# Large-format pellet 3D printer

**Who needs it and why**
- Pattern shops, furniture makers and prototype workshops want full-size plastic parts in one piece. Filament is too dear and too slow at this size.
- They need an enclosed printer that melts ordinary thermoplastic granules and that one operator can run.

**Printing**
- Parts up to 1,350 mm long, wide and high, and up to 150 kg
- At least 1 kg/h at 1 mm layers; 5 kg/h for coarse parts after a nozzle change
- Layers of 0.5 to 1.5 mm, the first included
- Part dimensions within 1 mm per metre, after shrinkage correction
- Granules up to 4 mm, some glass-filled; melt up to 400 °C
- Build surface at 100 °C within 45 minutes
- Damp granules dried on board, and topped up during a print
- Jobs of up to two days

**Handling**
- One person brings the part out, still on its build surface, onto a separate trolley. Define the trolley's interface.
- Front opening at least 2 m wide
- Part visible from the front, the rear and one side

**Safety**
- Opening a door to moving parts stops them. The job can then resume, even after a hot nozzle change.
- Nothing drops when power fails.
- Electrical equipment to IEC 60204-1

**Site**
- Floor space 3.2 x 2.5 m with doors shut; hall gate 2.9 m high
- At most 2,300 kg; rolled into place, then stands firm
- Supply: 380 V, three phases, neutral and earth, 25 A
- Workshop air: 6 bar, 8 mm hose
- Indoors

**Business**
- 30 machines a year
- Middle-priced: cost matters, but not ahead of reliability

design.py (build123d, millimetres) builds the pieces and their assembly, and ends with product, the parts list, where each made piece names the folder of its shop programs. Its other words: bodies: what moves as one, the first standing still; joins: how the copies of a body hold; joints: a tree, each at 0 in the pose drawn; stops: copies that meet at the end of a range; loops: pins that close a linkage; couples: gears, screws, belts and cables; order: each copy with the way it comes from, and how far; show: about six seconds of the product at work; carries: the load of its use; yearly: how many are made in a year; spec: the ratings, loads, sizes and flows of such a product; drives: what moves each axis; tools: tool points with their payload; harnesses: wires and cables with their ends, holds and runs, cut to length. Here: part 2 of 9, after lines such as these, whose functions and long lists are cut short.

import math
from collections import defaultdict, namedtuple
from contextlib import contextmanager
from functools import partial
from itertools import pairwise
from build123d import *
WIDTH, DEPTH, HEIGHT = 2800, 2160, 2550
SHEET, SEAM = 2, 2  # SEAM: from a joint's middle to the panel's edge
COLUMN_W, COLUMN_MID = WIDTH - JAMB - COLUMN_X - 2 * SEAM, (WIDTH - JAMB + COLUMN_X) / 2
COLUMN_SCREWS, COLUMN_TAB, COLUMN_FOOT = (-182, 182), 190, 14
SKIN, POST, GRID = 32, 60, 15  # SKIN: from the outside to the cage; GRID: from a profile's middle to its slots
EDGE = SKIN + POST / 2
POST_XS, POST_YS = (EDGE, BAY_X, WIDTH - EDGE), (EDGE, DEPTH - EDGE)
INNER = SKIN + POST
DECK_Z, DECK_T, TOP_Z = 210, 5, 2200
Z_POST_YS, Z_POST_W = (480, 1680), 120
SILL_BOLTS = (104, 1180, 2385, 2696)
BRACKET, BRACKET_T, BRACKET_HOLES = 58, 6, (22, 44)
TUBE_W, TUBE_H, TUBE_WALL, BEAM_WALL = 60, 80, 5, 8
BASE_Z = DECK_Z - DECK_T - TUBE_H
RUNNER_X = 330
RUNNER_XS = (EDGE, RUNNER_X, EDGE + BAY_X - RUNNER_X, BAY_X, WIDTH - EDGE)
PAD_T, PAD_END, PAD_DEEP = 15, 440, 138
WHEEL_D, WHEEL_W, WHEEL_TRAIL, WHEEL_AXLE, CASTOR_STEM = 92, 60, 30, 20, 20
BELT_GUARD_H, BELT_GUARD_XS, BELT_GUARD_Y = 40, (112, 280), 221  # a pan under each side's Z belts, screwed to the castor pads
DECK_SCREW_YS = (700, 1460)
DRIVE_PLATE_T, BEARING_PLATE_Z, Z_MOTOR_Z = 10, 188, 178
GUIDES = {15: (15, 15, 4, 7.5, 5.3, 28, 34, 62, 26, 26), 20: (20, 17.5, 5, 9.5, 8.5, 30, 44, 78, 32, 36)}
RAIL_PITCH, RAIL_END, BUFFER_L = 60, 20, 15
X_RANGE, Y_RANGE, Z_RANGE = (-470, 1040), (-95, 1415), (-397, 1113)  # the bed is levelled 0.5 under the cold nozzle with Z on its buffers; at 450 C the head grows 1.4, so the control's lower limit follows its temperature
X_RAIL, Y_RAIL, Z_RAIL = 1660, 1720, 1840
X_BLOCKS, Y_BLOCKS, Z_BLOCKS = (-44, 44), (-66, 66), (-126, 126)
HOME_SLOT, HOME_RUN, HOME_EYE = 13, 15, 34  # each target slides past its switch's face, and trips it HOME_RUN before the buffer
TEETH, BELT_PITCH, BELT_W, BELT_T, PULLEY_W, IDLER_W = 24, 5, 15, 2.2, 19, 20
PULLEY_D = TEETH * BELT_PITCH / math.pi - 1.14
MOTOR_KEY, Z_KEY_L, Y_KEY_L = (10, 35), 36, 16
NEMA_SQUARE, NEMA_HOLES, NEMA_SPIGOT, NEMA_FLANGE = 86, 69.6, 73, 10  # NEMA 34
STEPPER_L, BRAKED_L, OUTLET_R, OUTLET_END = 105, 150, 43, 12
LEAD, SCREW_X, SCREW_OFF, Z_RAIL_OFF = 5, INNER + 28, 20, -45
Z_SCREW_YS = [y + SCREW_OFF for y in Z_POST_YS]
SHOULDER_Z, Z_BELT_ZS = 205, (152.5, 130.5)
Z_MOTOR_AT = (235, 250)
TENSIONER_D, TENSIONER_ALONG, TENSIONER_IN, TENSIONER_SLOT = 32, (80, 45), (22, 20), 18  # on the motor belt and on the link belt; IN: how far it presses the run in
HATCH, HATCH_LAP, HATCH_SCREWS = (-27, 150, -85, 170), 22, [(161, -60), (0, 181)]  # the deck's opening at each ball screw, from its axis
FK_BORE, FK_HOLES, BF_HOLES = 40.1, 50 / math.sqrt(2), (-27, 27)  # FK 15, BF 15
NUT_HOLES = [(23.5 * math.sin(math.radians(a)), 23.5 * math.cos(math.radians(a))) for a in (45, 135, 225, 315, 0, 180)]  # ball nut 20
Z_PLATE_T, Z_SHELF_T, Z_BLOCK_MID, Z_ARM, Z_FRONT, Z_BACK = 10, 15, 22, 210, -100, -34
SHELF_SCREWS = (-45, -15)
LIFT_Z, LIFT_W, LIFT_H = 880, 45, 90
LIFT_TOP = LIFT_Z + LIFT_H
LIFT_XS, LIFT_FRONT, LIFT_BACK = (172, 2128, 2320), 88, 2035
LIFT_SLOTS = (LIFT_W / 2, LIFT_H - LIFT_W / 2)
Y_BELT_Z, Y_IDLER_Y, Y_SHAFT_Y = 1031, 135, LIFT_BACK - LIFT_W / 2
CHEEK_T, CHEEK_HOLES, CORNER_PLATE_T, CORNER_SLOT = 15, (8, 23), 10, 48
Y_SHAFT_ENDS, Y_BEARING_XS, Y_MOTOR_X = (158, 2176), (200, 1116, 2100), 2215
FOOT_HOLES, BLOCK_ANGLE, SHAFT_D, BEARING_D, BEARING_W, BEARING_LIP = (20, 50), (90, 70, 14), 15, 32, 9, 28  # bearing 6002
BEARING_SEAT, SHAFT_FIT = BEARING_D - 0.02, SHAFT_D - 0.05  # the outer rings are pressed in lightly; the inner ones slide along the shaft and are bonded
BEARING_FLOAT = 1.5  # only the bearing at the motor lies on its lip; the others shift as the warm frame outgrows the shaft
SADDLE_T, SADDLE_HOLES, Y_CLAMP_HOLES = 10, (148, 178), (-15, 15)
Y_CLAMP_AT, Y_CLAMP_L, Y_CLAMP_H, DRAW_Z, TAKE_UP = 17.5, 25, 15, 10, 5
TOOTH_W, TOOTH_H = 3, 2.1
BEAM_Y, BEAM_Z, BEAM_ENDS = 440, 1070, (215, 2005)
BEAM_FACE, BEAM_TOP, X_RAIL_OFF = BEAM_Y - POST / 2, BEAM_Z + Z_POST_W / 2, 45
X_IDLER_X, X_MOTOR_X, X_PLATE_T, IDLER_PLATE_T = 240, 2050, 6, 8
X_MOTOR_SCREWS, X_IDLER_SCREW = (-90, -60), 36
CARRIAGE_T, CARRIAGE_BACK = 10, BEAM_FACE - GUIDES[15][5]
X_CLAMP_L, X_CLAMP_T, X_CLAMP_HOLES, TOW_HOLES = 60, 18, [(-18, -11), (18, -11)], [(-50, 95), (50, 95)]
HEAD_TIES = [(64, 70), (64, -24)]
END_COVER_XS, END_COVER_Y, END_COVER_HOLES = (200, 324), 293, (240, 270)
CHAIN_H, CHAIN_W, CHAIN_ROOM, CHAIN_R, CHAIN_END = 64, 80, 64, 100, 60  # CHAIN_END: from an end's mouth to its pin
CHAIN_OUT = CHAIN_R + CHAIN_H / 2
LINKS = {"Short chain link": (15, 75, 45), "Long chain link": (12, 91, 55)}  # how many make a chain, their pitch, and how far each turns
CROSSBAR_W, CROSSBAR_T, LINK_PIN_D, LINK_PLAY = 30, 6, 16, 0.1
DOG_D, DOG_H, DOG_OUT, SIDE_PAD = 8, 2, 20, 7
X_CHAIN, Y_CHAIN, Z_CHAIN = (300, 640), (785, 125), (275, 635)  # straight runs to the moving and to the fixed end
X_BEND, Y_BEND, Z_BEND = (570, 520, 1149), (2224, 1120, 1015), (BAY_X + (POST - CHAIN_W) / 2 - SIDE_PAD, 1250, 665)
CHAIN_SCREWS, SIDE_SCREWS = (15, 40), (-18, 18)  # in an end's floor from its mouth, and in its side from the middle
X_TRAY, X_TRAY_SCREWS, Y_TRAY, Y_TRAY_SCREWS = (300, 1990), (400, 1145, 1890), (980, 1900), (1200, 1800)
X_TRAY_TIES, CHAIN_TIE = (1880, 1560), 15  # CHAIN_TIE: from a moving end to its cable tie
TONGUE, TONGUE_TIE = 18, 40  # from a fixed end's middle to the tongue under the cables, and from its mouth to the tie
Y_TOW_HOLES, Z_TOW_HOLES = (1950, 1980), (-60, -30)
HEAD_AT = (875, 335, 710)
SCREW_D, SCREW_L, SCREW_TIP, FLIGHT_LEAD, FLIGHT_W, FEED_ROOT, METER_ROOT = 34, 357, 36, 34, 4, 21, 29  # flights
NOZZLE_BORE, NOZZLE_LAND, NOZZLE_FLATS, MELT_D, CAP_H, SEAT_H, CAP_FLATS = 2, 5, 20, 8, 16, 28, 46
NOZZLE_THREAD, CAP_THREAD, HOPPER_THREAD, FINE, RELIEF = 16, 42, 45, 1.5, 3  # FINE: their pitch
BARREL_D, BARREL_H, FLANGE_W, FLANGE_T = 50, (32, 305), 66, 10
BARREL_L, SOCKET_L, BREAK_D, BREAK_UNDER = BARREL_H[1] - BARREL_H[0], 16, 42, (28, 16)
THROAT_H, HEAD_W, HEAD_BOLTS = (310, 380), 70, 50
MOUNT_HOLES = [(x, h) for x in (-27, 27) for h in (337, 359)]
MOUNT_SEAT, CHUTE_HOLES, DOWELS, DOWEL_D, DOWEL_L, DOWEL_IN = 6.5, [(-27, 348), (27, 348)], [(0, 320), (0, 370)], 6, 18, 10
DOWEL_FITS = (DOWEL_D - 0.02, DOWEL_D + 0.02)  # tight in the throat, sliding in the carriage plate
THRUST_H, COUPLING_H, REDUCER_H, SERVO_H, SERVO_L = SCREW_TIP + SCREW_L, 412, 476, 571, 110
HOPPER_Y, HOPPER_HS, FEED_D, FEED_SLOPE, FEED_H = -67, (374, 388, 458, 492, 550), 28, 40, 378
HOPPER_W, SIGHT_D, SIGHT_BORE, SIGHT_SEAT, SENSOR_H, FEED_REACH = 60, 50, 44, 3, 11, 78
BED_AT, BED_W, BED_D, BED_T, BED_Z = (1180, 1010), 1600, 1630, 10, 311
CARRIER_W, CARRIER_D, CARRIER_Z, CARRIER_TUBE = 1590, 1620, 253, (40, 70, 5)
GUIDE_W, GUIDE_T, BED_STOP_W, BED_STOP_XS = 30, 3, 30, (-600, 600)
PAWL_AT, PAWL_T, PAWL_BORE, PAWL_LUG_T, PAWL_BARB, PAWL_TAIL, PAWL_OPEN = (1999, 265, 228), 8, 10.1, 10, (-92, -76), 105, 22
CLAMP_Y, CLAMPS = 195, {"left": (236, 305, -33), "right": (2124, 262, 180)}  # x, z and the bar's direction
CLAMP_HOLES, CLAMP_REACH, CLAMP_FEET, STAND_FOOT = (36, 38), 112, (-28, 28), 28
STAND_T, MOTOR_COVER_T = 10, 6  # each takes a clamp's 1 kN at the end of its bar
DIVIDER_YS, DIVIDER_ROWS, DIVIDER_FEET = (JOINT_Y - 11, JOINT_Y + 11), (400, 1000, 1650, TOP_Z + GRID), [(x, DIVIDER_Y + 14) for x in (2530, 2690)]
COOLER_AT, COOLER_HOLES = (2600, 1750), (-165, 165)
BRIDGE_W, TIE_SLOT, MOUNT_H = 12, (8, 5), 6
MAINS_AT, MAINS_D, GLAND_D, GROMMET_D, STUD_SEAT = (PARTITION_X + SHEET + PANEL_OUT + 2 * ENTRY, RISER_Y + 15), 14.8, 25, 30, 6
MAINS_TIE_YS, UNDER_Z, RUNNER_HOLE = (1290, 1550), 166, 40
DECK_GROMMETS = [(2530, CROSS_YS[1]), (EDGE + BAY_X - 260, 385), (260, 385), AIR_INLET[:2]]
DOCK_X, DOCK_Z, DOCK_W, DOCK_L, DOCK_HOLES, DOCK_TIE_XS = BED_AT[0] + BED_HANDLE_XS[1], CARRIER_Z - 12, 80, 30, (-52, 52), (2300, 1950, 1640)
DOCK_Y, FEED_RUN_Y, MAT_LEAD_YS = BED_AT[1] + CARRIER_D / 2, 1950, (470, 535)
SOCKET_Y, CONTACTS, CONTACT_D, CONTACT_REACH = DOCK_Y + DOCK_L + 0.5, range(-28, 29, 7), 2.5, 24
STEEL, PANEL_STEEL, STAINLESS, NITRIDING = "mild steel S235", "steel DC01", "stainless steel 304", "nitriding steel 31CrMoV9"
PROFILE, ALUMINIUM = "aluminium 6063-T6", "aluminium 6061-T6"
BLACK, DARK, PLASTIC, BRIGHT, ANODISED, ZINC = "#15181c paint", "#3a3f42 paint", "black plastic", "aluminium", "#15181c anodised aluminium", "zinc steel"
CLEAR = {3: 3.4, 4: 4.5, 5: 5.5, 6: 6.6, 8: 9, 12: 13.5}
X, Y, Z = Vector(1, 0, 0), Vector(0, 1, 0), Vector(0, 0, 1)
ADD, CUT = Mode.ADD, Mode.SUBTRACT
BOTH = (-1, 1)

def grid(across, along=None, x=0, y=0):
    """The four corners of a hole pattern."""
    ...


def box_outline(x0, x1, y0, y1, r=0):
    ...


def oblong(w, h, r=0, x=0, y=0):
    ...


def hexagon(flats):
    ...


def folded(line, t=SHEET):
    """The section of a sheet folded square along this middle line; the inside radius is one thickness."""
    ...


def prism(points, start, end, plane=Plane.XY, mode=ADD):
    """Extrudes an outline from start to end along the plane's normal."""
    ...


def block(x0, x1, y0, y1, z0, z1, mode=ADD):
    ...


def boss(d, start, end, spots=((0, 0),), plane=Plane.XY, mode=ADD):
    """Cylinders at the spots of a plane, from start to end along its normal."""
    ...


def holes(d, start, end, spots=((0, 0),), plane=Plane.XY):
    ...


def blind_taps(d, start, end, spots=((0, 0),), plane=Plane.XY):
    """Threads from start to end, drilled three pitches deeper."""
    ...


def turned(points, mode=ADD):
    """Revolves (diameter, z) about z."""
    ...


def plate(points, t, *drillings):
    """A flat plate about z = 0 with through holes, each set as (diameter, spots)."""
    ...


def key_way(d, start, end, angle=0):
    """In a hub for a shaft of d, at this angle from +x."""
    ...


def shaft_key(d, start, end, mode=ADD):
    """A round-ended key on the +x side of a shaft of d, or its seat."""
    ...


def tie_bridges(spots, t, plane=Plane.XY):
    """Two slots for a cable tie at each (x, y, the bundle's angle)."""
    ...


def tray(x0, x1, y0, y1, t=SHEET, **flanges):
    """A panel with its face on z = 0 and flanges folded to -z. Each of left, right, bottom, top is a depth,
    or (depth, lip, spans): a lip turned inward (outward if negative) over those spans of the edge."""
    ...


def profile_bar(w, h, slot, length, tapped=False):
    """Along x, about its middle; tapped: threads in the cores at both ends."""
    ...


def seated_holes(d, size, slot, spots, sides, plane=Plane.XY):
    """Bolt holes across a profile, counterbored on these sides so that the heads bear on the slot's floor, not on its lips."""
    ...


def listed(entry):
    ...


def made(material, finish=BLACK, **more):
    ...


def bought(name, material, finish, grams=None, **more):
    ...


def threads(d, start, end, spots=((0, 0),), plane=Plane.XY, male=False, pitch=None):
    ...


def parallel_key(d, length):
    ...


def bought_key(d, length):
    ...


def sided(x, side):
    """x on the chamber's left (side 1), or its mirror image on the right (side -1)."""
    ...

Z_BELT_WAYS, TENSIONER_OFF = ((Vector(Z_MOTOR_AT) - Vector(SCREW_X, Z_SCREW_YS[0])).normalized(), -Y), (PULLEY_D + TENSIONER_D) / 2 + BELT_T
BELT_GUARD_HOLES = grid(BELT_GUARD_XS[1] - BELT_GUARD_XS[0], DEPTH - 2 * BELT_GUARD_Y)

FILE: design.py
@made(PANEL_STEEL)
def make_belt_guard():
    half, between = (RUNNER_X - TUBE_W / 2 - INNER) / 2 - 1, DEPTH / 2 - INNER - PAD_DEEP - SEAM
    with BuildPart() as p:  # its sides rise between two runners, and its ends lie under the castor pads
        tray(-half, half, -between, between, left=BELT_GUARD_H, right=BELT_GUARD_H)
        prism(oblong(2 * (half - 3 * SHEET), DEPTH - 2 * BELT_GUARD_Y + 14, 4), -SHEET, 0)
        holes(CLEAR[6], -SHEET, 0, BELT_GUARD_HOLES)
    return p.part


CASTOR = f"heavy-duty swivel castor {WHEEL_D} x {WHEEL_W}, cast polyamide on ball bearings, forged fork, side brake, stem M{CASTOR_STEM}, 1200 kg"  # on three wheels one takes 1030
CASTOR_H = BASE_Z - PAD_T


@bought(CASTOR, STEEL, ZINC, threads=threads(CASTOR_STEM, 0, 22, male=True))
def make_castor_fork():
    axle, inside, outside = (-WHEEL_TRAIL, WHEEL_D / 2 - CASTOR_H), WHEEL_W / 2 + 1, WHEEL_W / 2 + 9
    with BuildPart() as p:
        turned([(0, 22), (CASTOR_STEM, 22), (CASTOR_STEM, 0), (76, 0), (76, -14), (0, -14)])
        prism(box_outline(-30, 28, -outside, outside), -16, -6)
        for s in BOTH:
            prism([(28, -10), (-30, -10), (axle[0] - 22, axle[1] - 18, 10), (axle[0] + 16, axle[1] - 18, 10)], s * inside, s * outside, Plane.XZ)
        boss(WHEEL_AXLE, -outside - 4, outside + 4, [axle], Plane.XZ)
        prism([(axle[0] + u, axle[1] + v) for u, v in ((-44, 20), (-10, -12), (76, -4), (46, 6), (54, 20), (0, 12))], outside, outside + 4, Plane.XZ)  # brake pedal
        prism([(axle[0] + u, axle[1] + v) for u, v in hexagon(19)], outside + 4, outside + 12, Plane.XZ)
    return p.part


@bought(CASTOR, "PA6 cast", "#8e1420 plastic", 650)
def make_castor_wheel():
    half = [(WHEEL_AXLE + 0.1, WHEEL_W / 2), (47, WHEEL_W / 2), (51, WHEEL_W / 2 - 3), (68, WHEEL_W / 2 - 3), (72, WHEEL_W / 2), (WHEEL_D, WHEEL_W / 2, 5)]
    with BuildPart() as p:
        turned(half + [(d, -z, *r) for d, z, *r in half[::-1]])
    return p.part


@bought("levelling foot 70, M16 x 115", STEEL, ZINC, threads=threads(16, 26, 141, male=True))
def make_levelling_foot():
    with BuildPart() as p:
        turned([(0, 0), (70, 0), (70, 5), (24, 16), (16, 16), (16, 141), (0, 141)])
        prism(hexagon(19), 16, 26)
    return p.part


BRACKET_ON_DECK = [(x - GRID, y - Z_POST_W / 2 - u) for x in POST_XS[:2] for y in Z_POST_YS for u in BRACKET_HOLES]
BRACKET_ON_DECK += [(EDGE - GRID, y) for y in (INNER + BRACKET_HOLES[1], DEPTH - INNER - BRACKET_HOLES[1])]
DECK_SCREWS = [(x, y) for x in RUNNER_XS for y in DECK_SCREW_YS]
BED_STOP_Y = BED_AT[1] + (CARRIER_D + BED_STOP_W) / 2
STAND_SCREWS = [(sided(Z_MOTOR_AT[0], s) + u, CLAMP_Y - STAND_FOOT) for s in BOTH for u in CLAMP_FEET]
DOCK_SCREWS = [(DOCK_X + u, SOCKET_Y + DOCK_L / 2) for u in DOCK_HOLES]
COOLER_SCREWS = [(COOLER_AT[0], COOLER_AT[1] + v) for v in COOLER_HOLES]


@made(STEEL, DARK)
def make_deck():
    def centred(spots):
        return [(x - WIDTH / 2, y - DEPTH / 2) for x, y in spots]
    with BuildPart() as p:
        plate(oblong(WIDTH - 2 * SKIN, DEPTH - 2 * INNER), DECK_T, (CLEAR[6], centred(DECK_SCREWS)),
              (6, centred(BRACKET_ON_DECK + STAND_SCREWS + DOCK_SCREWS + COOLER_SCREWS + DIVIDER_FEET)),
              (GLAND_D + 0.5, centred([MAINS_AT])), (GROMMET_D, centred(DECK_GROMMETS)))
        for s in BOTH:  # a fixed bearing comes out through each opening, and a hand reaches its pulleys; they take the slings too
            for x, y in centred((sided(SCREW_X, s), y) for y in Z_SCREW_YS):
                prism([(x + s * u, y + v, r) for u, v, r in box_outline(*HATCH, 6)], -DECK_T, DECK_T, mode=CUT)
                holes(6, -DECK_T, DECK_T, [(x + s * u, y + v) for u, v in HATCH_SCREWS])
        for x, y in centred([PAWL_AT[:2]]):
            prism(box_outline(x - PAWL_LUG_T / 2, x + PAWL_T, y + PAWL_BARB[0] - 4, y + 30, 3), -DECK_T, DECK_T, mode=CUT)
        for x, y in centred((sided(Z_MOTOR_AT[0], s), Z_MOTOR_AT[1]) for s in BOTH):
            prism(oblong(92, 92, 4, x, y), -DECK_T, DECK_T, mode=CUT)
        for angle, spots in ((0, [(x, FEED_RUN_Y) for x in DOCK_TIE_XS]), (90, [(MAINS_AT[0], y) for y in MAINS_TIE_YS])):
            tie_bridges([(x, y, angle) for x, y in centred(spots)], DECK_T)
    return p.part


@made(PANEL_STEEL, DARK)
def make_deck_hatch():
    left, right, front, rear = HATCH[0], HATCH[1] + HATCH_LAP, HATCH[2] - 10, HATCH[3] + HATCH_LAP
    with BuildPart() as p:  # it is slotted for the ball screw
        plate([*box_outline(left, right, front, rear, 4), (left, 12), (12, 12, 12), (12, -12, 12), (left, -12)], SHEET, (CLEAR[6], HATCH_SCREWS))
    return p.part


# ---------------------------------------------------------------- cage
POST_BOLTS = [(x + u, s * GRID) for x, u in zip(POST_XS, (GRID, -GRID, -GRID)) for s in BOTH]
SIDE_BOLTS = [(x, s * GRID) for x in (EDGE - GRID, WIDTH - EDGE + GRID) for s in BOTH]
BARS = {"Sill": (POST, POST, "B8", WIDTH - 2 * SKIN), "Top beam": (POST, POST, "B8", WIDTH - 2 * SKIN), "Side beam": (POST, POST, "B8", DEPTH - 2 * INNER),
        "Post": (POST, POST, "B8", TOP_Z - DECK_Z), "Z post": (POST, Z_POST_W, "B8", TOP_Z - DECK_Z), "X beam": (POST, Z_POST_W, "B8", BEAM_ENDS[1] - BEAM_ENDS[0]),
        "Lift cross beam": (LIFT_W, LIFT_H, "B10", LIFT_XS[2] - LIFT_XS[0] + LIFT_W), "Lift side beam": (LIFT_W, LIFT_H, "B10", LIFT_BACK - LIFT_FRONT - 2 * LIFT_W),
        "Dock stop": (2 * GRID, 2 * GRID, "B8", 50)}


@made(PROFILE, BRIGHT)
def make_sill():
    with BuildPart() as p:
        profile_bar(*BARS["Sill"])
        seated_holes(8, POST, "B8", [(x - WIDTH / 2, v) for x, v in POST_BOLTS], [-1])
        seated_holes(8, POST, "B8", [(x - WIDTH / 2, -GRID) for x in SILL_BOLTS], BOTH, Plane.XZ)
    return p.part


@made(PROFILE, BRIGHT)
def make_dock_stop():
    with BuildPart() as p:
        profile_bar(*BARS["Dock stop"])
        seated_holes(6, 2 * GRID, "B8", [(0, 0)], [-1])
    return p.part


@made(PROFILE, BRIGHT)
def make_post():
    with BuildPart() as p:
        profile_bar(*BARS["Post"], tapped=True)
    return p.part


@made(PROFILE, BRIGHT)
def make_z_post():
    with BuildPart() as p:
        profile_bar(*BARS["Z post"])
    return p.part


@made(PROFILE, BRIGHT)
def make_top_beam():
    with BuildPart() as p:
        profile_bar(*BARS["Top beam"])
        seated_holes(8, POST, "B8", [(x - WIDTH / 2, v) for x, v in POST_BOLTS], [1])
        seated_holes(8, POST, "B8", [(x - WIDTH / 2, v) for x, v in SIDE_BOLTS], BOTH, Plane.XZ)
        holes(CLEAR[5], -POST, POST, [(COLUMN_MID + u - WIDTH / 2, 0) for u in COLUMN_SCREWS], Plane.XZ)
    return p.part


@made(PROFILE, BRIGHT)
def make_side_beam():
    with BuildPart() as p:
        profile_bar(*BARS["Side beam"], tapped=True)
    return p.part


# ---------------------------------------------------------------- guides, belts and motors
def rail_holes(length):
    return [RAIL_END - length / 2 + k * RAIL_PITCH for k in range((length - 2 * RAIL_END) // RAIL_PITCH + 1)]


def rail_section(size, play=0.0):
    w, h = GUIDES[size][:2]
    half = [(w / 2, 0), (w / 2, 0.3 * h), (0.33 * w, 0.45 * h), (0.33 * w, 0.55 * h), (w / 2, 0.7 * h), (w / 2, h + play)]
    return [(u + play, v) for u, v in half] + [(-u - play, v) for u, v in half[::-1]]


def rail(size, length):
    _, h, d, bore, deep = GUIDES[size][:5]
    with BuildPart() as p:  # rail 15, rail 20
        prism(rail_section(size), -length / 2, length / 2, Plane.YZ)
        holes({4: 4.5, 5: 6}[d], 0, h, [(u, 0) for u in rail_holes(length)])
        holes(bore, h - deep, h, [(u, 0) for u in rail_holes(length)])
    return p.part


def block_holes(size):
    across, along = GUIDES[size][8:]
    return grid(along, across)


def grease_nipple(plane):
    """It stands on the plane's origin."""
    prism(hexagon(7), -1, 2.5, plane)
    boss(4, 2.5, 4, plane=plane)
    boss(6, 4, 7, plane=plane)


def guide_block(size):
    d, (top, wide, long) = GUIDES[size][2], GUIDES[size][5:8]
    with BuildPart() as p:  # square block 15, square block 20
        block(10 - long / 2, long / 2 - 10, -wide / 2, wide / 2, 4.6, top)
        block(-long / 2, long / 2, 0.5 - wide / 2, wide / 2 - 0.5, 4.6, top - 1)  # end caps with wipers
        prism(rail_section(size, 0.03), -long, long, Plane.YZ, CUT)
        holes(d, top - 7, top, block_holes(size))
        grease_nipple(Plane((long / 2 - 5, 0.5 - wide / 2, top - 8), X, -Y))
    return p.part


def rail_buffer(size):
    w, h, d, bore, deep, top = GUIDES[size][:6]
    with BuildPart() as p:
        prism(oblong(BUFFER_L, w + 10, 2), 0, top - 4)
        holes(CLEAR[d], 0, top)
        holes(bore, h - deep, top)
    return p.part


@bought(f"profile rail 15 x {X_RAIL}", "steel C45", "steel")
def make_x_rail():
    return rail(15, X_RAIL)


@bought(f"profile rail 20 x {Y_RAIL}", "steel C45", "steel")
def make_y_rail():
    return rail(20, Y_RAIL)


@bought(f"profile rail 20 x {Z_RAIL}", "steel C45", "steel")
def make_z_rail():
    return rail(20, Z_RAIL)


@bought("linear ball guide block, square 15", "steel C45", "steel", 180, threads=threads(4, 28, 21, block_holes(15)))
def make_guide_block_15():
    return guide_block(15)


@bought("linear ball guide block, square 20", "steel C45", "steel", 300, threads=threads(5, 30, 23, block_holes(20)))
def make_guide_block_20():
    return guide_block(20)


@bought("end buffer for rail 15", "PA6", PLASTIC)
def make_rail_buffer_15():
    return rail_buffer(15)


@bought("end buffer for rail 20", ALUMINIUM, ANODISED)
def make_rail_buffer_20():
    return rail_buffer(20)


def home_switch(nose, face):
    """face: the plane of its sensing face."""
    with BuildPart() as p:
        prism([(-12, 0), (24, 0), (24, 10), (nose, 10), (nose, 28), (-12, 28)], -7, 7, Plane.XZ)
        for d, floor in ((CLEAR[5], 0), (10, 8)):
            prism(box_outline(-d / 2, HOME_SLOT + d / 2, -d / 2, d / 2, d / 2), floor, 28, mode=CUT)
        holes(11, -0.2, 0, plane=face)
    return p.part


@bought("inductive home switch 24 V, 4 mm on all metals, sensing at its end, slotted body 63 x 14 x 28", "PBT-GF30", "#d9772a plastic", 30)
def make_home_switch():
    return home_switch(51, Plane((51, 0, 19), Y, X))


@bought("inductive home switch 24 V, 4 mm, sensing at its top, slotted body 54 x 14 x 28", "PBT-GF30", "#d9772a plastic", 30)
def make_z_home_switch():
    return home_switch(42, Plane((HOME_EYE, 0, 28), X, Z))


def pulley(bore, idler=False):
    with BuildPart() as p:  # timing pulley 5M
        boss(PULLEY_D, -PULLEY_W / 2, PULLEY_W / 2)
        with PolarLocations(PULLEY_D / 2 - 0.6, TEETH):
            Cylinder(1.5, BELT_W + 1, mode=CUT)
        for s in BOTH:
            boss(42, s * (BELT_W + 1) / 2, s * PULLEY_W / 2)
        if idler:
            boss(15, 0.1 - IDLER_W / 2, IDLER_W / 2 - 0.1)
        else:
            holes(5, 0, PULLEY_D, plane=Plane.YZ)
            key_way(bore, -PULLEY_W, PULLEY_W, 90)
        holes(bore, -IDLER_W, IDLER_W)
    return p.part


def bought_pulley(bore):
    return bought(f"timing pulley HTD 5M, 24 teeth, bore {bore} with keyway", ALUMINIUM, BRIGHT, threads=threads(5, 17, bore / 2, plane=Plane.YZ))


@bought_pulley(12)
def make_pulley_12():
    return pulley(12)


@bought_pulley(14)
def make_pulley_14():
    return pulley(14)


@bought_pulley(15)
def make_pulley_15():
    return pulley(15)


@bought("idler pulley HTD 5M, 24 teeth, on two ball bearings, bore 10", ALUMINIUM, BRIGHT)
def make_idler():
    return pulley(10, idler=True)


def belt(centres):
    with BuildPart() as p:  # the teeth are left off
        with BuildSketch(), Locations((centres / 2, 0)):
            SlotCenterToCenter(centres, PULLEY_D + 2 * BELT_T)
            SlotCenterToCenter(centres, PULLEY_D, mode=CUT)
        extrude(amount=BELT_W / 2, both=True)
    return p.part


def bought_belt(length):
    return bought(f"timing belt HTD 5M, 15 wide, steel cord, {length:.0f} long", "rubber PU", "black rubber")


X_CENTRES, Y_CENTRES = X_MOTOR_X - X_IDLER_X, Y_SHAFT_Y - Y_IDLER_Y
Z_MOTOR_CENTRES, Z_LINK_CENTRES = math.dist(Z_MOTOR_AT, (SCREW_X, Z_SCREW_YS[0])), Z_SCREW_YS[1] - Z_SCREW_YS[0]


@bought_belt(2 * X_CENTRES + TEETH * BELT_PITCH)
def make_x_belt():
    return belt(X_CENTRES)


@bought_belt(2 * Y_CENTRES + TEETH * BELT_PITCH)
def make_y_belt():
    return belt(Y_CENTRES)


def belt_line(centres, k, out):
    """The outline of Z belt k, so far out from its pulleys' rims. The tension roller presses the +y run in."""
    r, height = PULLEY_D / 2 + out, TENSIONER_OFF - TENSIONER_IN[k]
    near, far = (math.asin(TENSIONER_OFF / math.hypot(run, height)) - math.atan2(height, run) for run in (TENSIONER_ALONG[k], centres - TENSIONER_ALONG[k]))
    first, second = (r * (1 + math.sin(slope)) / math.cos(slope) for slope in (near, far))
    reach = (first - second + (centres + 2 * r) * math.tan(far)) / (math.tan(near) + math.tan(far))
    return [(-r, -r, r), (centres + r, -r, r), (centres + r, second, r), (reach - r, first - reach * math.tan(near), TENSIONER_OFF - r), (-r, first, r)]


def z_belt(centres, k):
    with BuildPart() as p:  # the teeth are left off
        prism(belt_line(centres, k, BELT_T), -BELT_W / 2, BELT_W / 2)
        prism(belt_line(centres, k, 0), -BELT_W / 2, BELT_W / 2, mode=CUT)
    return p.part


def endless_belt(length):
    return bought(f"endless timing belt HTD {length}-5M-{BELT_W}, {BELT_W} wide, glass cord", "rubber CR", "black rubber")  # glass cord bears the bend back over the roller


@endless_belt(675)
def make_z_motor_belt():
    return z_belt(Z_MOTOR_CENTRES, 0)


@endless_belt(2525)
def make_z_link_belt():
    return z_belt(Z_LINK_CENTRES, 1)


STEPPER = "closed-loop stepper motor NEMA 34, 4.5 N m, 48 V 200 W, with encoder and terminal cap"
BRAKED_STEPPER = "closed-loop stepper motor NEMA 34, 4.5 N m, 48 V 200 W, with encoder, 24 V spring brake and terminal cap"


def stepper_case(length):
    with BuildPart() as p:  # NEMA 34 motor
        prism(oblong(NEMA_SQUARE, NEMA_SQUARE, 4), -82, 0)
        for x, y in grid(NEMA_SQUARE):
            prism(oblong(30, 30, 6, x, y), -82, -NEMA_FLANGE, mode=CUT)
        boss(76, -length, -82)
        boss(16, 0, OUTLET_R, [(0, OUTLET_END - length)], Plane.YZ)  # cable gland
        boss(NEMA_SPIGOT, 0, 2)
        holes(6.5, -NEMA_FLANGE, 0, grid(NEMA_HOLES))
        holes(14.1, -30, 2)
    return p.part


def stepper_shaft():
    with BuildPart() as p:
        turned([(0, -29), (13.98, -29), (13.98, 36), (12, 37), (0, 37)])
        shaft_key(14, *MOTOR_KEY)
    return p.part


@bought(STEPPER, STEEL, BLACK, 2400)
def make_stepper_case():
    return stepper_case(STEPPER_L)


@bought(STEPPER, STEEL, "steel", 100)
def make_stepper_shaft():
    return stepper_shaft()


@bought(BRAKED_STEPPER, STEEL, BLACK, 3400)
def make_z_motor_case():
    return stepper_case(BRAKED_L)


@bought(BRAKED_STEPPER, STEEL, "steel", 100)
def make_z_motor_shaft():
    return stepper_shaft()


# ---------------------------------------------------------------- Z axis
BALL_SCREW, FIXED_END, FREE_END = "ball screw 20 x 5 with flanged nut, ends machined", "fixed bearing unit FK15", "support bearing unit BF15"
THREAD_L = TOP_Z + GRID - 10 - SHOULDER_Z
Z_PLATE_X = INNER + GUIDES[20][5] - SCREW_X
Z_KEY_Z = sum(Z_BELT_ZS) / 2


@bought(BALL_SCREW, "steel C45", "steel", threads=threads(15, -27, -40, male=True, pitch=1))
def make_ball_screw():
    with BuildPart() as p:  # screw end 15, with a longer journal for two pulleys, and one at the top for a brake
        turned([(0, -86), (11.98, -86), (11.98, -40), (15, -40), (15, 0), (20, 0), (20, THREAD_L), (15, THREAD_L), (15, THREAD_L + 70), (0, THREAD_L + 70)])
        shaft_key(12, *(Z_KEY_Z - SHOULDER_Z + s * Z_KEY_L / 2 for s in BOTH), CUT)
    return p.part


@bought_key(12, Z_KEY_L)
def make_z_key():
    return parallel_key(12, Z_KEY_L)


@bought(BALL_SCREW, "steel C45", "steel")
def make_ball_nut():
    with BuildPart() as p:  # ball nut 20
        turned([(20.1, -10), (58, -10), (58, 0), (35.96, 0), (35.96, 32), (20.1, 32)])
        for s in BOTH:
            block(s * 22, s * 30, -30, 30, -10, 0, CUT)
        holes(CLEAR[6], -10, 0, NUT_HOLES)
        grease_nipple(Plane((0, 0, -5), Z, Y.rotate(Axis.Z, 22.5)).offset(29))
    return p.part


@bought(FIXED_END, STEEL, "blackened steel")
def make_fixed_bearing_housing():
    with BuildPart() as p:  # FK 15
        prism(oblong(52, 52, 8), 0, 15)
        boss(39.97, -15, 0)
        holes(24.1, -15, 15)
        holes(CLEAR[5], 0, 15, grid(FK_HOLES))
        holes(9.5, 9, 15, grid(FK_HOLES))
    return p.part


@bought(FIXED_END, STEEL, "steel", threads=threads(15, -27, -40, pitch=1))
def make_fixed_bearing_ring():
    with BuildPart() as p:  # inner rings, collars and lock nut
        turned([(15, 0), (28, 0), (28, -1.9), (24, -1.9), (24, -32.1), (30, -32.1), (30, -40), (15, -40)])
    return p.part


@bought(FREE_END, STEEL, "steel")
def make_support_bearing_housing():
    with BuildPart() as p:  # BF 15
        prism([(-28, -35), (10, -35), (10, -20), (20, -20), (20, 20), (10, 20), (10, 35), (-28, 35)], -10, 10)
        holes(22.1, -10, 10)
        holes(CLEAR[6], -28, 10, [(v, 0) for v in BF_HOLES], Plane.YZ)
        holes(11, 4, 10, [(v, 0) for v in BF_HOLES], Plane.YZ)
    return p.part


@bought(FREE_END, STEEL, "steel")
def make_support_bearing_ring():
    with BuildPart() as p:
        turned(box_outline(15, 22, -10, -1))
    return p.part


SCREW_BRAKE = "one-way friction brake 2 N m, plain hub with bore 15 for bonding, housing with two holes for M6"


@bought(SCREW_BRAKE, STEEL, "blackened steel")
def make_screw_brake_housing():
    with BuildPart() as p:  # it drags only while the frame sinks
        prism([(-28, -35), (10, -35), (10, -21), (24, -21), (24, 21), (10, 21), (10, 35), (-28, 35)], -16, 16)
        holes(40.1, -16, 16)
        holes(CLEAR[6], -28, 10, [(v, 0) for v in BF_HOLES], Plane.YZ)
        holes(11, 4, 10, [(v, 0) for v in BF_HOLES], Plane.YZ)
    return p.part


@bought(SCREW_BRAKE, STEEL, "steel")
def make_screw_brake_hub():
    with BuildPart() as p:  # with its discs and one-way clutch; it slides onto the screw's end and is bonded, and 2 N m shear the bond at 0.13 N/mm2
        turned([(15.05, -15), (40, -15), (40, 15), (28, 15), (28, 28), (15.05, 28)])
    return p.part


TENSIONER = "belt tension roller 32 x 18 on ball bearings, stud tapped M8"


def tension_stud(belt_z):
    drop = BEARING_PLATE_Z - DRIVE_PLATE_T - belt_z
    with BuildPart() as p:
        turned([(0, -14), (8, -14), (8, 0), (20, 0), (20, 9.1 - drop), (12, 9.1 - drop), (12, -9.1 - drop), (0, -9.1 - drop)])
        prism(hexagon(16), -14 - drop, -9.1 - drop)
    return p.part


@bought(TENSIONER, STEEL, ZINC, threads=threads(8, 0, -14))
def make_short_tension_stud():
    return tension_stud(Z_BELT_ZS[0])


@bought(TENSIONER, STEEL, ZINC, threads=threads(8, 0, -14))
def make_long_tension_stud():
    return tension_stud(Z_BELT_ZS[1])


@bought(TENSIONER, STEEL, "steel")
def make_tension_roller():
    with BuildPart() as p:
        turned(box_outline(12.1, TENSIONER_D, -9, 9))
    return p.part


@made(STEEL)
def make_z_plate():
    top = TOP_Z + GRID + HOME_SLOT - HOME_EYE + HOME_RUN - Z_RANGE[1] - LIFT_Z
    flag = [(Z_FRONT + 22, 195, 5), (Z_FRONT + 22, top, 3), (Z_FRONT, top, 3)]  # it passes 2 off the home switch's face
    with BuildPart() as p:
        plate(box_outline(Z_FRONT, Z_BACK, -148, 195, 3)[:3] + flag, Z_PLATE_T, (CLEAR[5], [(Z_RAIL_OFF - SCREW_OFF + v, Z_BLOCK_MID + z + u) for z in Z_BLOCKS for u, v in block_holes(20)]))
    return p.part


@made(STEEL)
def make_z_shelf():
    root = Z_PLATE_X + Z_PLATE_T
    with BuildPart() as p:  # nut housing 20
        plate([(root, Z_FRONT), (Z_ARM, Z_FRONT, 3), (Z_ARM, -60, 10), (80, 36, 10), (-26, 36, 5), (-26, Z_BACK, 5), (root, Z_BACK)], Z_SHELF_T,
              (36.2, [(0, 0)]), (6, NUT_HOLES), (CLEAR[6], [(LIFT_XS[0] - SCREW_X, v) for v in SHELF_SCREWS]))
    return p.part


@made(STEEL)
def make_z_gusset():
    root = Z_PLATE_X + Z_PLATE_T
    with BuildPart() as p:
        plate([(root, -Z_SHELF_T), (root, -138), (129, -120, 10), (Z_ARM, -45, 10), (Z_ARM, -Z_SHELF_T)], Z_PLATE_T)
    return p.part


def clamp_holes(side, x):
    """A toggle clamp's holes on an upright face, from x and from the deck."""
    cx, cz, angle = CLAMPS[side]
    return [(cx - x + q.X, cz - DECK_Z + q.Y) for q in (Vector(u, v).rotate(Axis.Z, angle) for u, v in grid(*CLAMP_HOLES))]


@made(STEEL)
def make_z_motor_cover():
    t = MOTOR_COVER_T
    with BuildPart() as p:
        tray(-56, 56, 2 * t + 1, 140, t, left=102, right=102, top=102)
        prism(folded([(4 * t, -t / 2), (t / 2, -t / 2), (t / 2, 42)], t), -41, 41, Plane.YZ)  # the foot is folded forward
        holes(CLEAR[6], -t, 0, [(u, STAND_FOOT) for u in CLAMP_FEET], Plane.XZ)
        holes(6, -t, 0, clamp_holes("left", Z_MOTOR_AT[0]))
    return p.part


# ---------------------------------------------------------------- lifting frame and Y axis
LIFT_MID = (LIFT_XS[0] + LIFT_XS[2]) / 2
CHEEK_X = (IDLER_W + CHEEK_T) / 2
Y_AXLE = Y_BELT_Z - LIFT_TOP
SADDLE_TOP = LIFT_TOP + GUIDES[20][5] + SADDLE_T
Y_KEY_XS = (*LIFT_XS[:2], Y_SHAFT_ENDS[1] - 11)


@made(PROFILE, BRIGHT)
def make_lift_cross_beam():
    with BuildPart() as p:
        profile_bar(*BARS["Lift cross beam"])
        seated_holes(12, LIFT_W, "B10", [(x - LIFT_MID, z - LIFT_H / 2) for x in LIFT_XS for z in LIFT_SLOTS], [1], Plane.XZ)
    return p.part


@made(PROFILE, BRIGHT)
def make_lift_side_beam():
    with BuildPart() as p:
        profile_bar(*BARS["Lift side beam"], tapped=True)
    return p.part


@made(ALUMINIUM, ANODISED)
def make_corner_plate():
    with BuildPart() as p:
        plate([(-28, 0, 2), (60, 0, 2), (60, 105, 2), (40, 122, 2), (-28, 122, 2)], CORNER_PLATE_T, (CLEAR[12], [(0, z) for z in LIFT_SLOTS]),
              (CLEAR[8], [(CORNER_SLOT, z) for z in LIFT_SLOTS]), (CLEAR[5], [(s * CHEEK_X, LIFT_H + z) for s in BOTH for z in CHEEK_HOLES]))
    return p.part


def idler_cheek(bore):
    with BuildPart() as p:
        plate([(0, 0), (70, 0), (70, 80, 4), (0, 80, 4)], CHEEK_T, (bore, [(Y_IDLER_Y - LIFT_FRONT, Y_AXLE)]))
        blind_taps(5, 0, 12, [(z, 0) for z in CHEEK_HOLES], Plane.YZ)
    return p.part


@made(ALUMINIUM, BRIGHT)
def make_plain_cheek():
    return idler_cheek(10)


@made(ALUMINIUM, BRIGHT)
def make_tapped_cheek():
    return idler_cheek(8)


@made(ALUMINIUM, ANODISED)
def make_shaft_block():
    high, long, t = BLOCK_ANGLE
    with BuildPart() as p:  # housing seat 6002
        prism([(-t / 2, 0), (long - t / 2, 0), (long - t / 2, t), (t / 2, t), (t / 2, high), (-t / 2, high)], -21, 21, Plane.XZ)
        holes(BEARING_SEAT, -t / 2, BEARING_W + BEARING_FLOAT - t / 2, [(0, Y_AXLE)], Plane.YZ)
        holes(BEARING_LIP, -t, t, [(0, Y_AXLE)], Plane.YZ)
        holes(CLEAR[6], 0, t, [(u, 0) for u in FOOT_HOLES])
    return p.part

@listed({"bought": "BEARING 6002"})
def make_shaft_bearing_outer():
    with BuildPart() as p:
        turned(box_outline(20.6, BEARING_D, 0, BEARING_W))
    return p.part


@listed({"bought": "BEARING 6002"})
def make_shaft_bearing_inner():
    with BuildPart() as p:
        turned(box_outline(SHAFT_D, 20.4, 0, BEARING_W))
    return p.part


@made("steel C45", "steel")
def make_y_shaft():
    length = Y_SHAFT_ENDS[1] - Y_SHAFT_ENDS[0]
    with BuildPart() as p:
        boss(SHAFT_FIT, 0, length)
        for x in Y_KEY_XS:
            shaft_key(SHAFT_D, *(x - Y_SHAFT_ENDS[0] + s * Y_KEY_L / 2 for s in BOTH), CUT)
    return p.part


@bought_key(SHAFT_D, Y_KEY_L)
def make_y_key():
    return parallel_key(SHAFT_D, Y_KEY_L)


COUPLING_SCREWS = [(0, -12), (0, 12)]


@bought("flexible shaft coupling 14 x 15 with keyways, 34 x 44", ALUMINIUM, BRIGHT, threads=threads(5, 17, 7, COUPLING_SCREWS, Plane.YZ))
def make_y_coupling():
    with BuildPart() as p:
        turned([(15, -22), (34, -22), (34, -4), (30, -4), (30, 4), (34, 4), (34, 22), (14, 22), (14, 0), (15, 0)])
        holes(5, 0, 17, COUPLING_SCREWS, Plane.YZ)
        key_way(SHAFT_D, -22, 0, 90)
        key_way(14, 0, 22, 90)
    return p.part


@made(STEEL)
def make_y_motor_bracket():
    with BuildPart() as p:  # NEMA 34 mount
        prism(folded([(-2.5, Y_AXLE + 48), (-2.5, 2.5), (62, 2.5)], 5), -48, 48, Plane.XZ)
        holes(NEMA_SPIGOT + 0.2, -5, 0, [(0, Y_AXLE)], Plane.YZ)
        holes(6, -5, 0, grid(NEMA_HOLES, y=Y_AXLE), Plane.YZ)
        holes(CLEAR[6], 0, 5, [(u, 0) for u in FOOT_HOLES])
    return p.part


@made(STEEL)
def make_saddle():
    rear, front = [(-22, 95, 3), (70, 95, 10), (140, 55, 10), (195, 55, 3)], [(195, -30, 3), (132, -30, 5), (132, -55, 5), (70, -95, 10), (-22, -95, 3)]  # the front clears the X blocks
    with BuildPart() as p:
        plate(rear + front, SADDLE_T, (CLEAR[5], [(v, y + u) for y in Y_BLOCKS for u, v in block_holes(20)]),
              (5, [(u, s * Y_CLAMP_AT) for u in Y_CLAMP_HOLES for s in BOTH]), (CLEAR[6], [(u, s * GRID) for u in SADDLE_HOLES for s in BOTH]))
    return p.part


def tooth_row(length):
    return [BELT_PITCH * (k + 0.5) - length / 2 for k in range(length // BELT_PITCH)]


CHANNEL_W, CHANNEL_H = BELT_W + 1, Y_BELT_Z - PULLEY_D / 2 - SADDLE_TOP


def toothed_clamp():
    """It presses one end of the belt onto the saddle; the belt's teeth lie in its grooves."""
    prism(oblong(42, Y_CLAMP_L, 3), 0, Y_CLAMP_H)
    prism(oblong(CHANNEL_W, Y_CLAMP_L), 0, CHANNEL_H, mode=CUT)
    for y in tooth_row(Y_CLAMP_L):
        prism(oblong(CHANNEL_W + TOOTH_W, TOOTH_W, TOOTH_W / 2, y=y), 0, CHANNEL_H + TOOTH_H, mode=CUT)


@made(ALUMINIUM, BRIGHT)
def make_y_belt_clamp():
    with BuildPart() as p:
        toothed_clamp()
        holes(CLEAR[5], 0, Y_CLAMP_H, [(u, 0) for u in Y_CLAMP_HOLES])
        blind_taps(5, Y_CLAMP_L / 2, Y_CLAMP_L / 2 - 17, [(0, DRAW_Z)], Plane.XZ)
    return p.part


@made(ALUMINIUM, BRIGHT)
def make_y_belt_tensioner():
    with BuildPart() as p:  # a screw draws it toward the fixed clamp
        toothed_clamp()
        for u in Y_CLAMP_HOLES:
            prism(oblong(6, 6 + TAKE_UP, 3, u), 0, Y_CLAMP_H, mode=CUT)
        holes(CLEAR[5], -Y_CLAMP_L, Y_CLAMP_L, [(0, DRAW_Z)], Plane.XZ)
    return p.part


# ---------------------------------------------------------------- X axis
@made(PROFILE, BRIGHT)
def make_x_beam():
    with BuildPart() as p:
        profile_bar(*BARS["X beam"])
    return p.part


@made(STAINLESS, "stainless steel")
def make_x_motor_plate():
    half = [(-102, 26, 3), (-44, 26, 3), (-44, 55, 3), (52, 55, 8)]
    with BuildPart() as p:  # NEMA 34 mount
        plate(half + [(u, -v, r) for u, v, r in half[::-1]], X_PLATE_T, (NEMA_SPIGOT + 0.2, [(0, 0)]), (6, grid(NEMA_HOLES)),
              (CLEAR[6], [(u, s * GRID) for u in X_MOTOR_SCREWS for s in BOTH]))
    return p.part


@made(STAINLESS, "stainless steel")
def make_x_idler_plate():
    with BuildPart() as p:  # it slides along the beam's slots to tension the belt
        plate(box_outline(-20, 50, -26, 26, 3), IDLER_PLATE_T, (8, [(0, 0)]))
        with Locations(*[(X_IDLER_SCREW, s * GRID, IDLER_PLATE_T / 2) for s in BOTH]):
            CounterSinkHole(CLEAR[6] / 2, 1.12 * 6, IDLER_PLATE_T, 90)
    return p.part


@made(PANEL_STEEL, DARK)
def make_x_end_cover():
    with BuildPart() as p:
        tray(0, END_COVER_XS[1] - END_COVER_XS[0], -192, SHEET, right=CARRIAGE_BACK - END_COVER_Y, top=BEAM_FACE + POST - END_COVER_Y)
        holes(CLEAR[6], -SHEET, 0, [(x - END_COVER_XS[0], END_COVER_Y - BEAM_Y + GRID) for x in END_COVER_HOLES], Plane.XZ)
    return p.part


CARRIAGE_HOLES = [(x + u, s * X_RAIL_OFF + v) for x in X_BLOCKS for s in BOTH for u, v in block_holes(15)]


@made(ALUMINIUM, ANODISED)
def make_carriage_plate():
    with BuildPart() as p:
        plate(box_outline(-70, 70, -68, 104, 5), CARRIAGE_T, (CLEAR[4], CARRIAGE_HOLES + X_CLAMP_HOLES), (CLEAR[5], HEAD_TIES),
              (6, TOW_HOLES + [(x, HEAD_AT[2] + h - BEAM_Z) for x, h in MOUNT_HOLES]), (DOWEL_FITS[1], [(x, HEAD_AT[2] + h - BEAM_Z) for x, h in DOWELS]))
        holes(8, 0.5, CARRIAGE_T, CARRIAGE_HOLES + X_CLAMP_HOLES)
    return p.part


@made(ALUMINIUM, BRIGHT)
def make_x_belt_clamp():
    floor = CHANNEL_W - X_CLAMP_T
    with BuildPart() as p:  # both ends of the belt are pushed into the slit, their teeth into the row of holes
        prism(box_outline(-X_CLAMP_L / 2, X_CLAMP_L / 2, -27, -4, 2), -X_CLAMP_T, 0)
        block(-X_CLAMP_L, X_CLAMP_L, -PULLEY_D / 2 - BELT_T, -PULLEY_D / 2, -X_CLAMP_T, floor, CUT)
        holes(TOOTH_W, -X_CLAMP_T, floor, [(x, TOOTH_H - (TOOTH_W + PULLEY_D) / 2) for x in tooth_row(X_CLAMP_L)])
        holes(4, -X_CLAMP_T, 0, X_CLAMP_HOLES)
    return p.part


# ---------------------------------------------------------------- energy chains
CHAIN = (f"energy chain {CHAIN_H - 2 * CROSSBAR_T} x {CHAIN_ROOM}, R{CHAIN_R}", "PA6-GF30", "#2c3034 plastic")
LAP_Z, LAP_ROOT = (CHAIN_W + CHAIN_ROOM) / 4, CHAIN_H / 2 + 0.5  # where the side plates of two links lie on each other, and where that ends
FLOOR_FIXING = CHAIN_H / 2, CHAIN_H / 2 - CROSSBAR_T, [(CHAIN_END - u, 0) for u in CHAIN_SCREWS], Plane.XZ  # tapped holes: start, end, spots, plane
SIDE_FIXING = CHAIN_W / 2 + SIDE_PAD, CHAIN_ROOM / 2, [(CHAIN_END - CHAIN_SCREWS[0], v) for v in SIDE_SCREWS], Plane.XY


def chain_collar(start, end):
    """The closed section that the cables pass. A chain runs along x and bends toward +y."""
    prism(oblong(CHAIN_H, CHAIN_W), start, end, Plane.YZ)
    prism(oblong(CHAIN_H - 2 * CROSSBAR_T, CHAIN_ROOM), start, end, Plane.YZ, CUT)


def pin_plates():
    """The inner side plates round the origin, with their pins and stop dogs."""
    for s in BOTH:
        inside, outside = s * CHAIN_ROOM / 2, s * (LAP_Z - LINK_PLAY)
        boss(CHAIN_H, inside, outside)
        block(0, LAP_ROOT, -CHAIN_H / 2, CHAIN_H / 2, inside, outside)
        boss(LINK_PIN_D - LINK_PLAY, outside, s * CHAIN_W / 2)
        boss(DOG_D - LINK_PLAY, outside, outside + s * DOG_H, [(DOG_OUT, 0)])


def eye_plates(root, eye, turn):
    """The outer side plates from x = root to x = eye. The dogs' grooves stop the next link when it is straight, and at this turn."""
    for s in BOTH:
        boss(CHAIN_H, s * LAP_Z, s * CHAIN_W / 2, [(eye, 0)])
        block(root, eye, -CHAIN_H / 2, CHAIN_H / 2, s * LAP_Z, s * CHAIN_W / 2)
    holes(LINK_PIN_D, -CHAIN_W, CHAIN_W, [(eye, 0)])
    groove = Face(Wire([Edge.make_circle(DOG_OUT, start_angle=0, end_angle=turn)]).offset_2d(DOG_D / 2))
    extrude(Plane((eye, 0, 0), X * (eye - root), Z * (eye - root)) * groove, LAP_Z + DOG_H + 0.5, both=True, mode=CUT)


def chain_link(name):
    _, pitch, turn = LINKS[name]
    with BuildPart() as p:
        chain_collar(LAP_ROOT, pitch - LAP_ROOT)
        for s in BOTH:
            prism(oblong(CROSSBAR_W, CROSSBAR_T, 0, pitch / 2, s * (CHAIN_H - CROSSBAR_T) / 2), 1 - CHAIN_ROOM / 2, CHAIN_ROOM / 2 - 1)
        pin_plates()
        eye_plates(pitch - LAP_ROOT, pitch, turn)
    return p.part


@bought(*CHAIN)
def make_short_chain_link():
    return chain_link("Short chain link")


@bought(*CHAIN)
def make_long_chain_link():
    return chain_link("Long chain link")


def chain_end():
    chain_collar(LAP_ROOT, CHAIN_END)
    block(10, LAP_ROOT, -CHAIN_H / 2, CROSSBAR_T - CHAIN_H / 2, 1 - CHAIN_ROOM / 2, CHAIN_ROOM / 2 - 1)
    holes(5, *FLOOR_FIXING)


@bought(*CHAIN, threads=threads(5, *FLOOR_FIXING) + threads(5, *SIDE_FIXING))
def make_chain_fixed_end():
    with BuildPart() as p:
        block(LAP_ROOT, CHAIN_END, CROSSBAR_T - CHAIN_H / 2, CHAIN_H / 2 - CROSSBAR_T, CHAIN_W / 2, CHAIN_W / 2 + SIDE_PAD)  # it keeps a hanging chain off the wall
        chain_end()
        eye_plates(LAP_ROOT, 0, LINKS["Long chain link"][2])
        block(CHAIN_END - 6, CHAIN_END + TONGUE_TIE + 10, -TONGUE - 9, -TONGUE, -BRIDGE_W / 2, BRIDGE_W / 2)  # for the cable tie
        holes(5, *SIDE_FIXING)
    return p.part


@bought(*CHAIN, threads=threads(5, *FLOOR_FIXING))
def make_chain_moving_end():
    with BuildPart() as p:
        chain_end()
        pin_plates()
    return p.part


X_TRAY_Z, Y_TRAY_Z = X_BEND[2] - CHAIN_OUT, Y_BEND[2] - CHAIN_OUT
Y_TRAY_W = LIFT_XS[2] - LIFT_XS[1] - LIFT_W


@made(PANEL_STEEL)
def make_x_chain_tray():
    with BuildPart() as p:
        prism(folded([(1, 52), (1, -1), (95, -1), (95, 24)]), 0, X_TRAY[1] - X_TRAY[0], Plane.YZ)
        holes(CLEAR[5], -SHEET, 0, [(x - X_TRAY[0], BEAM_Z - GRID - X_TRAY_Z) for x in X_TRAY_SCREWS], Plane.XZ)
        holes(CLEAR[5], -SHEET, 0, [(X_BEND[0] + X_CHAIN[1] - u - X_TRAY[0], X_BEND[1] - BEAM_FACE - POST) for u in CHAIN_SCREWS])
        tie_bridges([(x - X_TRAY[0], X_BEND[1] - BEAM_FACE - POST, 0) for x in X_TRAY_TIES], SHEET)
    return p.part


@made(PANEL_STEEL)
def make_y_chain_tray():
    wall = Y_TRAY_W / 2 - 1
    with BuildPart() as p:
        prism(folded([(-wall, 40), (-wall, -1), (wall, -1), (wall, 40)]), 0, Y_TRAY[0] - Y_TRAY[1], Plane.XZ)
        holes(CLEAR[6], -Y_TRAY_W, Y_TRAY_W, [(y - Y_TRAY[0], LIFT_Z + LIFT_SLOTS[0] - Y_TRAY_Z) for y in Y_TRAY_SCREWS], Plane.YZ)
        holes(CLEAR[5], -SHEET, 0, [(0, Y_BEND[1] - Y_CHAIN[1] + u - Y_TRAY[0]) for u in CHAIN_SCREWS])
    return p.part


@made(STEEL)
def make_x_tow_bracket():
    wall, top = BEAM_FACE + POST - CARRIAGE_BACK - 1.5, X_BEND[2] + CHAIN_OUT - BEAM_Z + 1.5
    mouth, middle = X_BEND[0] + X_CHAIN[0] - HEAD_AT[0], X_BEND[1] - CARRIAGE_BACK
    with BuildPart() as p:
        prism(folded([(1.5, 72), (1.5, 112), (wall, 112), (wall, top), (wall + 90, top)], 3), -65, 165, Plane.YZ)
        prism([(70, 60), (170, 60), (170, 120), (70, 120)], -8, 1, Plane.XZ, CUT)
        holes(CLEAR[6], -3, 0, TOW_HOLES, Plane.XZ)
        prism(oblong(88, 50, 12, 112, 173), -wall - 5, 5 - wall, Plane.XZ, CUT)  # for cables and hoses
        holes(CLEAR[5], top - 3, top + 3, [(mouth - u, middle) for u in CHAIN_SCREWS])
        tie_bridges([(mouth + CHAIN_TIE, middle, 0)], 3, Plane.XY.offset(top))
    return p.part


@made(STEEL)
def make_y_tow_arm():
    rise, tie = Y_BEND[2] + CHAIN_OUT - BEAM_TOP + 1.5, (Y_BEND[0] - Y_TOW_HOLES[0], Y_BEND[1] - Y_CHAIN[0] - CHAIN_TIE - BEAM_Y)
    with BuildPart() as p:
        prism(folded([(-15, 1.5), (70, 1.5), (70, rise), (Y_BEND[0] + CHAIN_W / 2 - Y_TOW_HOLES[0], rise)], 3), -POST / 2, POST / 2, Plane.XZ)
        prism(box_outline(tie[0] - CHAIN_W / 2, tie[0] + CHAIN_W / 2, tie[1] - 12, 0, 5), rise - 1.5, rise + 1.5)
        holes(CLEAR[6], 0, 3, [(x - Y_TOW_HOLES[0], GRID) for x in Y_TOW_HOLES])
        holes(CLEAR[5], rise - 3, rise + 3, [(tie[0], tie[1] + CHAIN_TIE + u) for u in CHAIN_SCREWS])
        tie_bridges([(*tie, 90)], 3, Plane.XY.offset(rise))
    return p.part


@made(STEEL)
def make_z_tow_bracket():
    reach = Z_BEND[0] - LIFT_XS[2] - LIFT_W / 2
    tie = Z_BEND[2] + Z_CHAIN[0] + CHAIN_TIE - LIFT_Z
    with BuildPart() as p:
        prism(folded([(1.5, -75), (1.5, -1.5), (reach + 30, -1.5)], 3), 0, tie + 12)
        holes(CLEAR[6], 0, 3, [(y, LIFT_SLOTS[0]) for y in Z_TOW_HOLES], Plane.YZ)
        holes(CLEAR[5], 0, 3, [(reach, tie - CHAIN_TIE - u) for u in CHAIN_SCREWS], Plane.XZ)
        tie_bridges([(reach, tie, 90)], 3, Plane.XZ)
    return p.part


# ---------------------------------------------------------------- head; the origin of each piece lies on its axis
THROAT_HOLES, CHUTE_TAPS, THROAT_DOWELS = ([(x, h - THROAT_H[0]) for x, h in spots] for spots in (MOUNT_HOLES, CHUTE_HOLES, DOWELS))
FEED_PORT = Plane((0, HOPPER_Y, FEED_H - THROAT_H[0]), X, Y.rotate(Axis.X, -FEED_SLOPE))


def feed_port():
    holes(FEED_D, -10, FEED_REACH, plane=FEED_PORT)


def stub(d, end, shoulder):
    """The profile of a fine thread from its chamfered end to the relief at its shoulder."""
    way = math.copysign(1, shoulder - end)
    return [(d - 2, end), (d, end + way), (d, shoulder - way * RELIEF), (d - 2.5, shoulder - way * RELIEF), (d - 2.5, shoulder)]


def socket(d, mouth, floor):
    """The profile of a fine thread in a bore, with the relief at its floor."""
    relief = floor - math.copysign(RELIEF, floor - mouth)
    return [(d, mouth), (d, relief), (d + 0.5, relief), (d + 0.5, floor)]


NOZZLE_TIP, NOZZLE_STUB = [(5, 0), (17, 8)], stub(NOZZLE_THREAD, SEAT_H, CAP_H - 1)
CAP_STUB, CAP_CONE = stub(CAP_THREAD, BARREL_H[0] + SOCKET_L, BARREL_H[0] - 0.5), [(SCREW_D, BARREL_H[0] + SOCKET_L), (MELT_D, 33)]
TANG_Z = COUPLING_H - SCREW_TIP
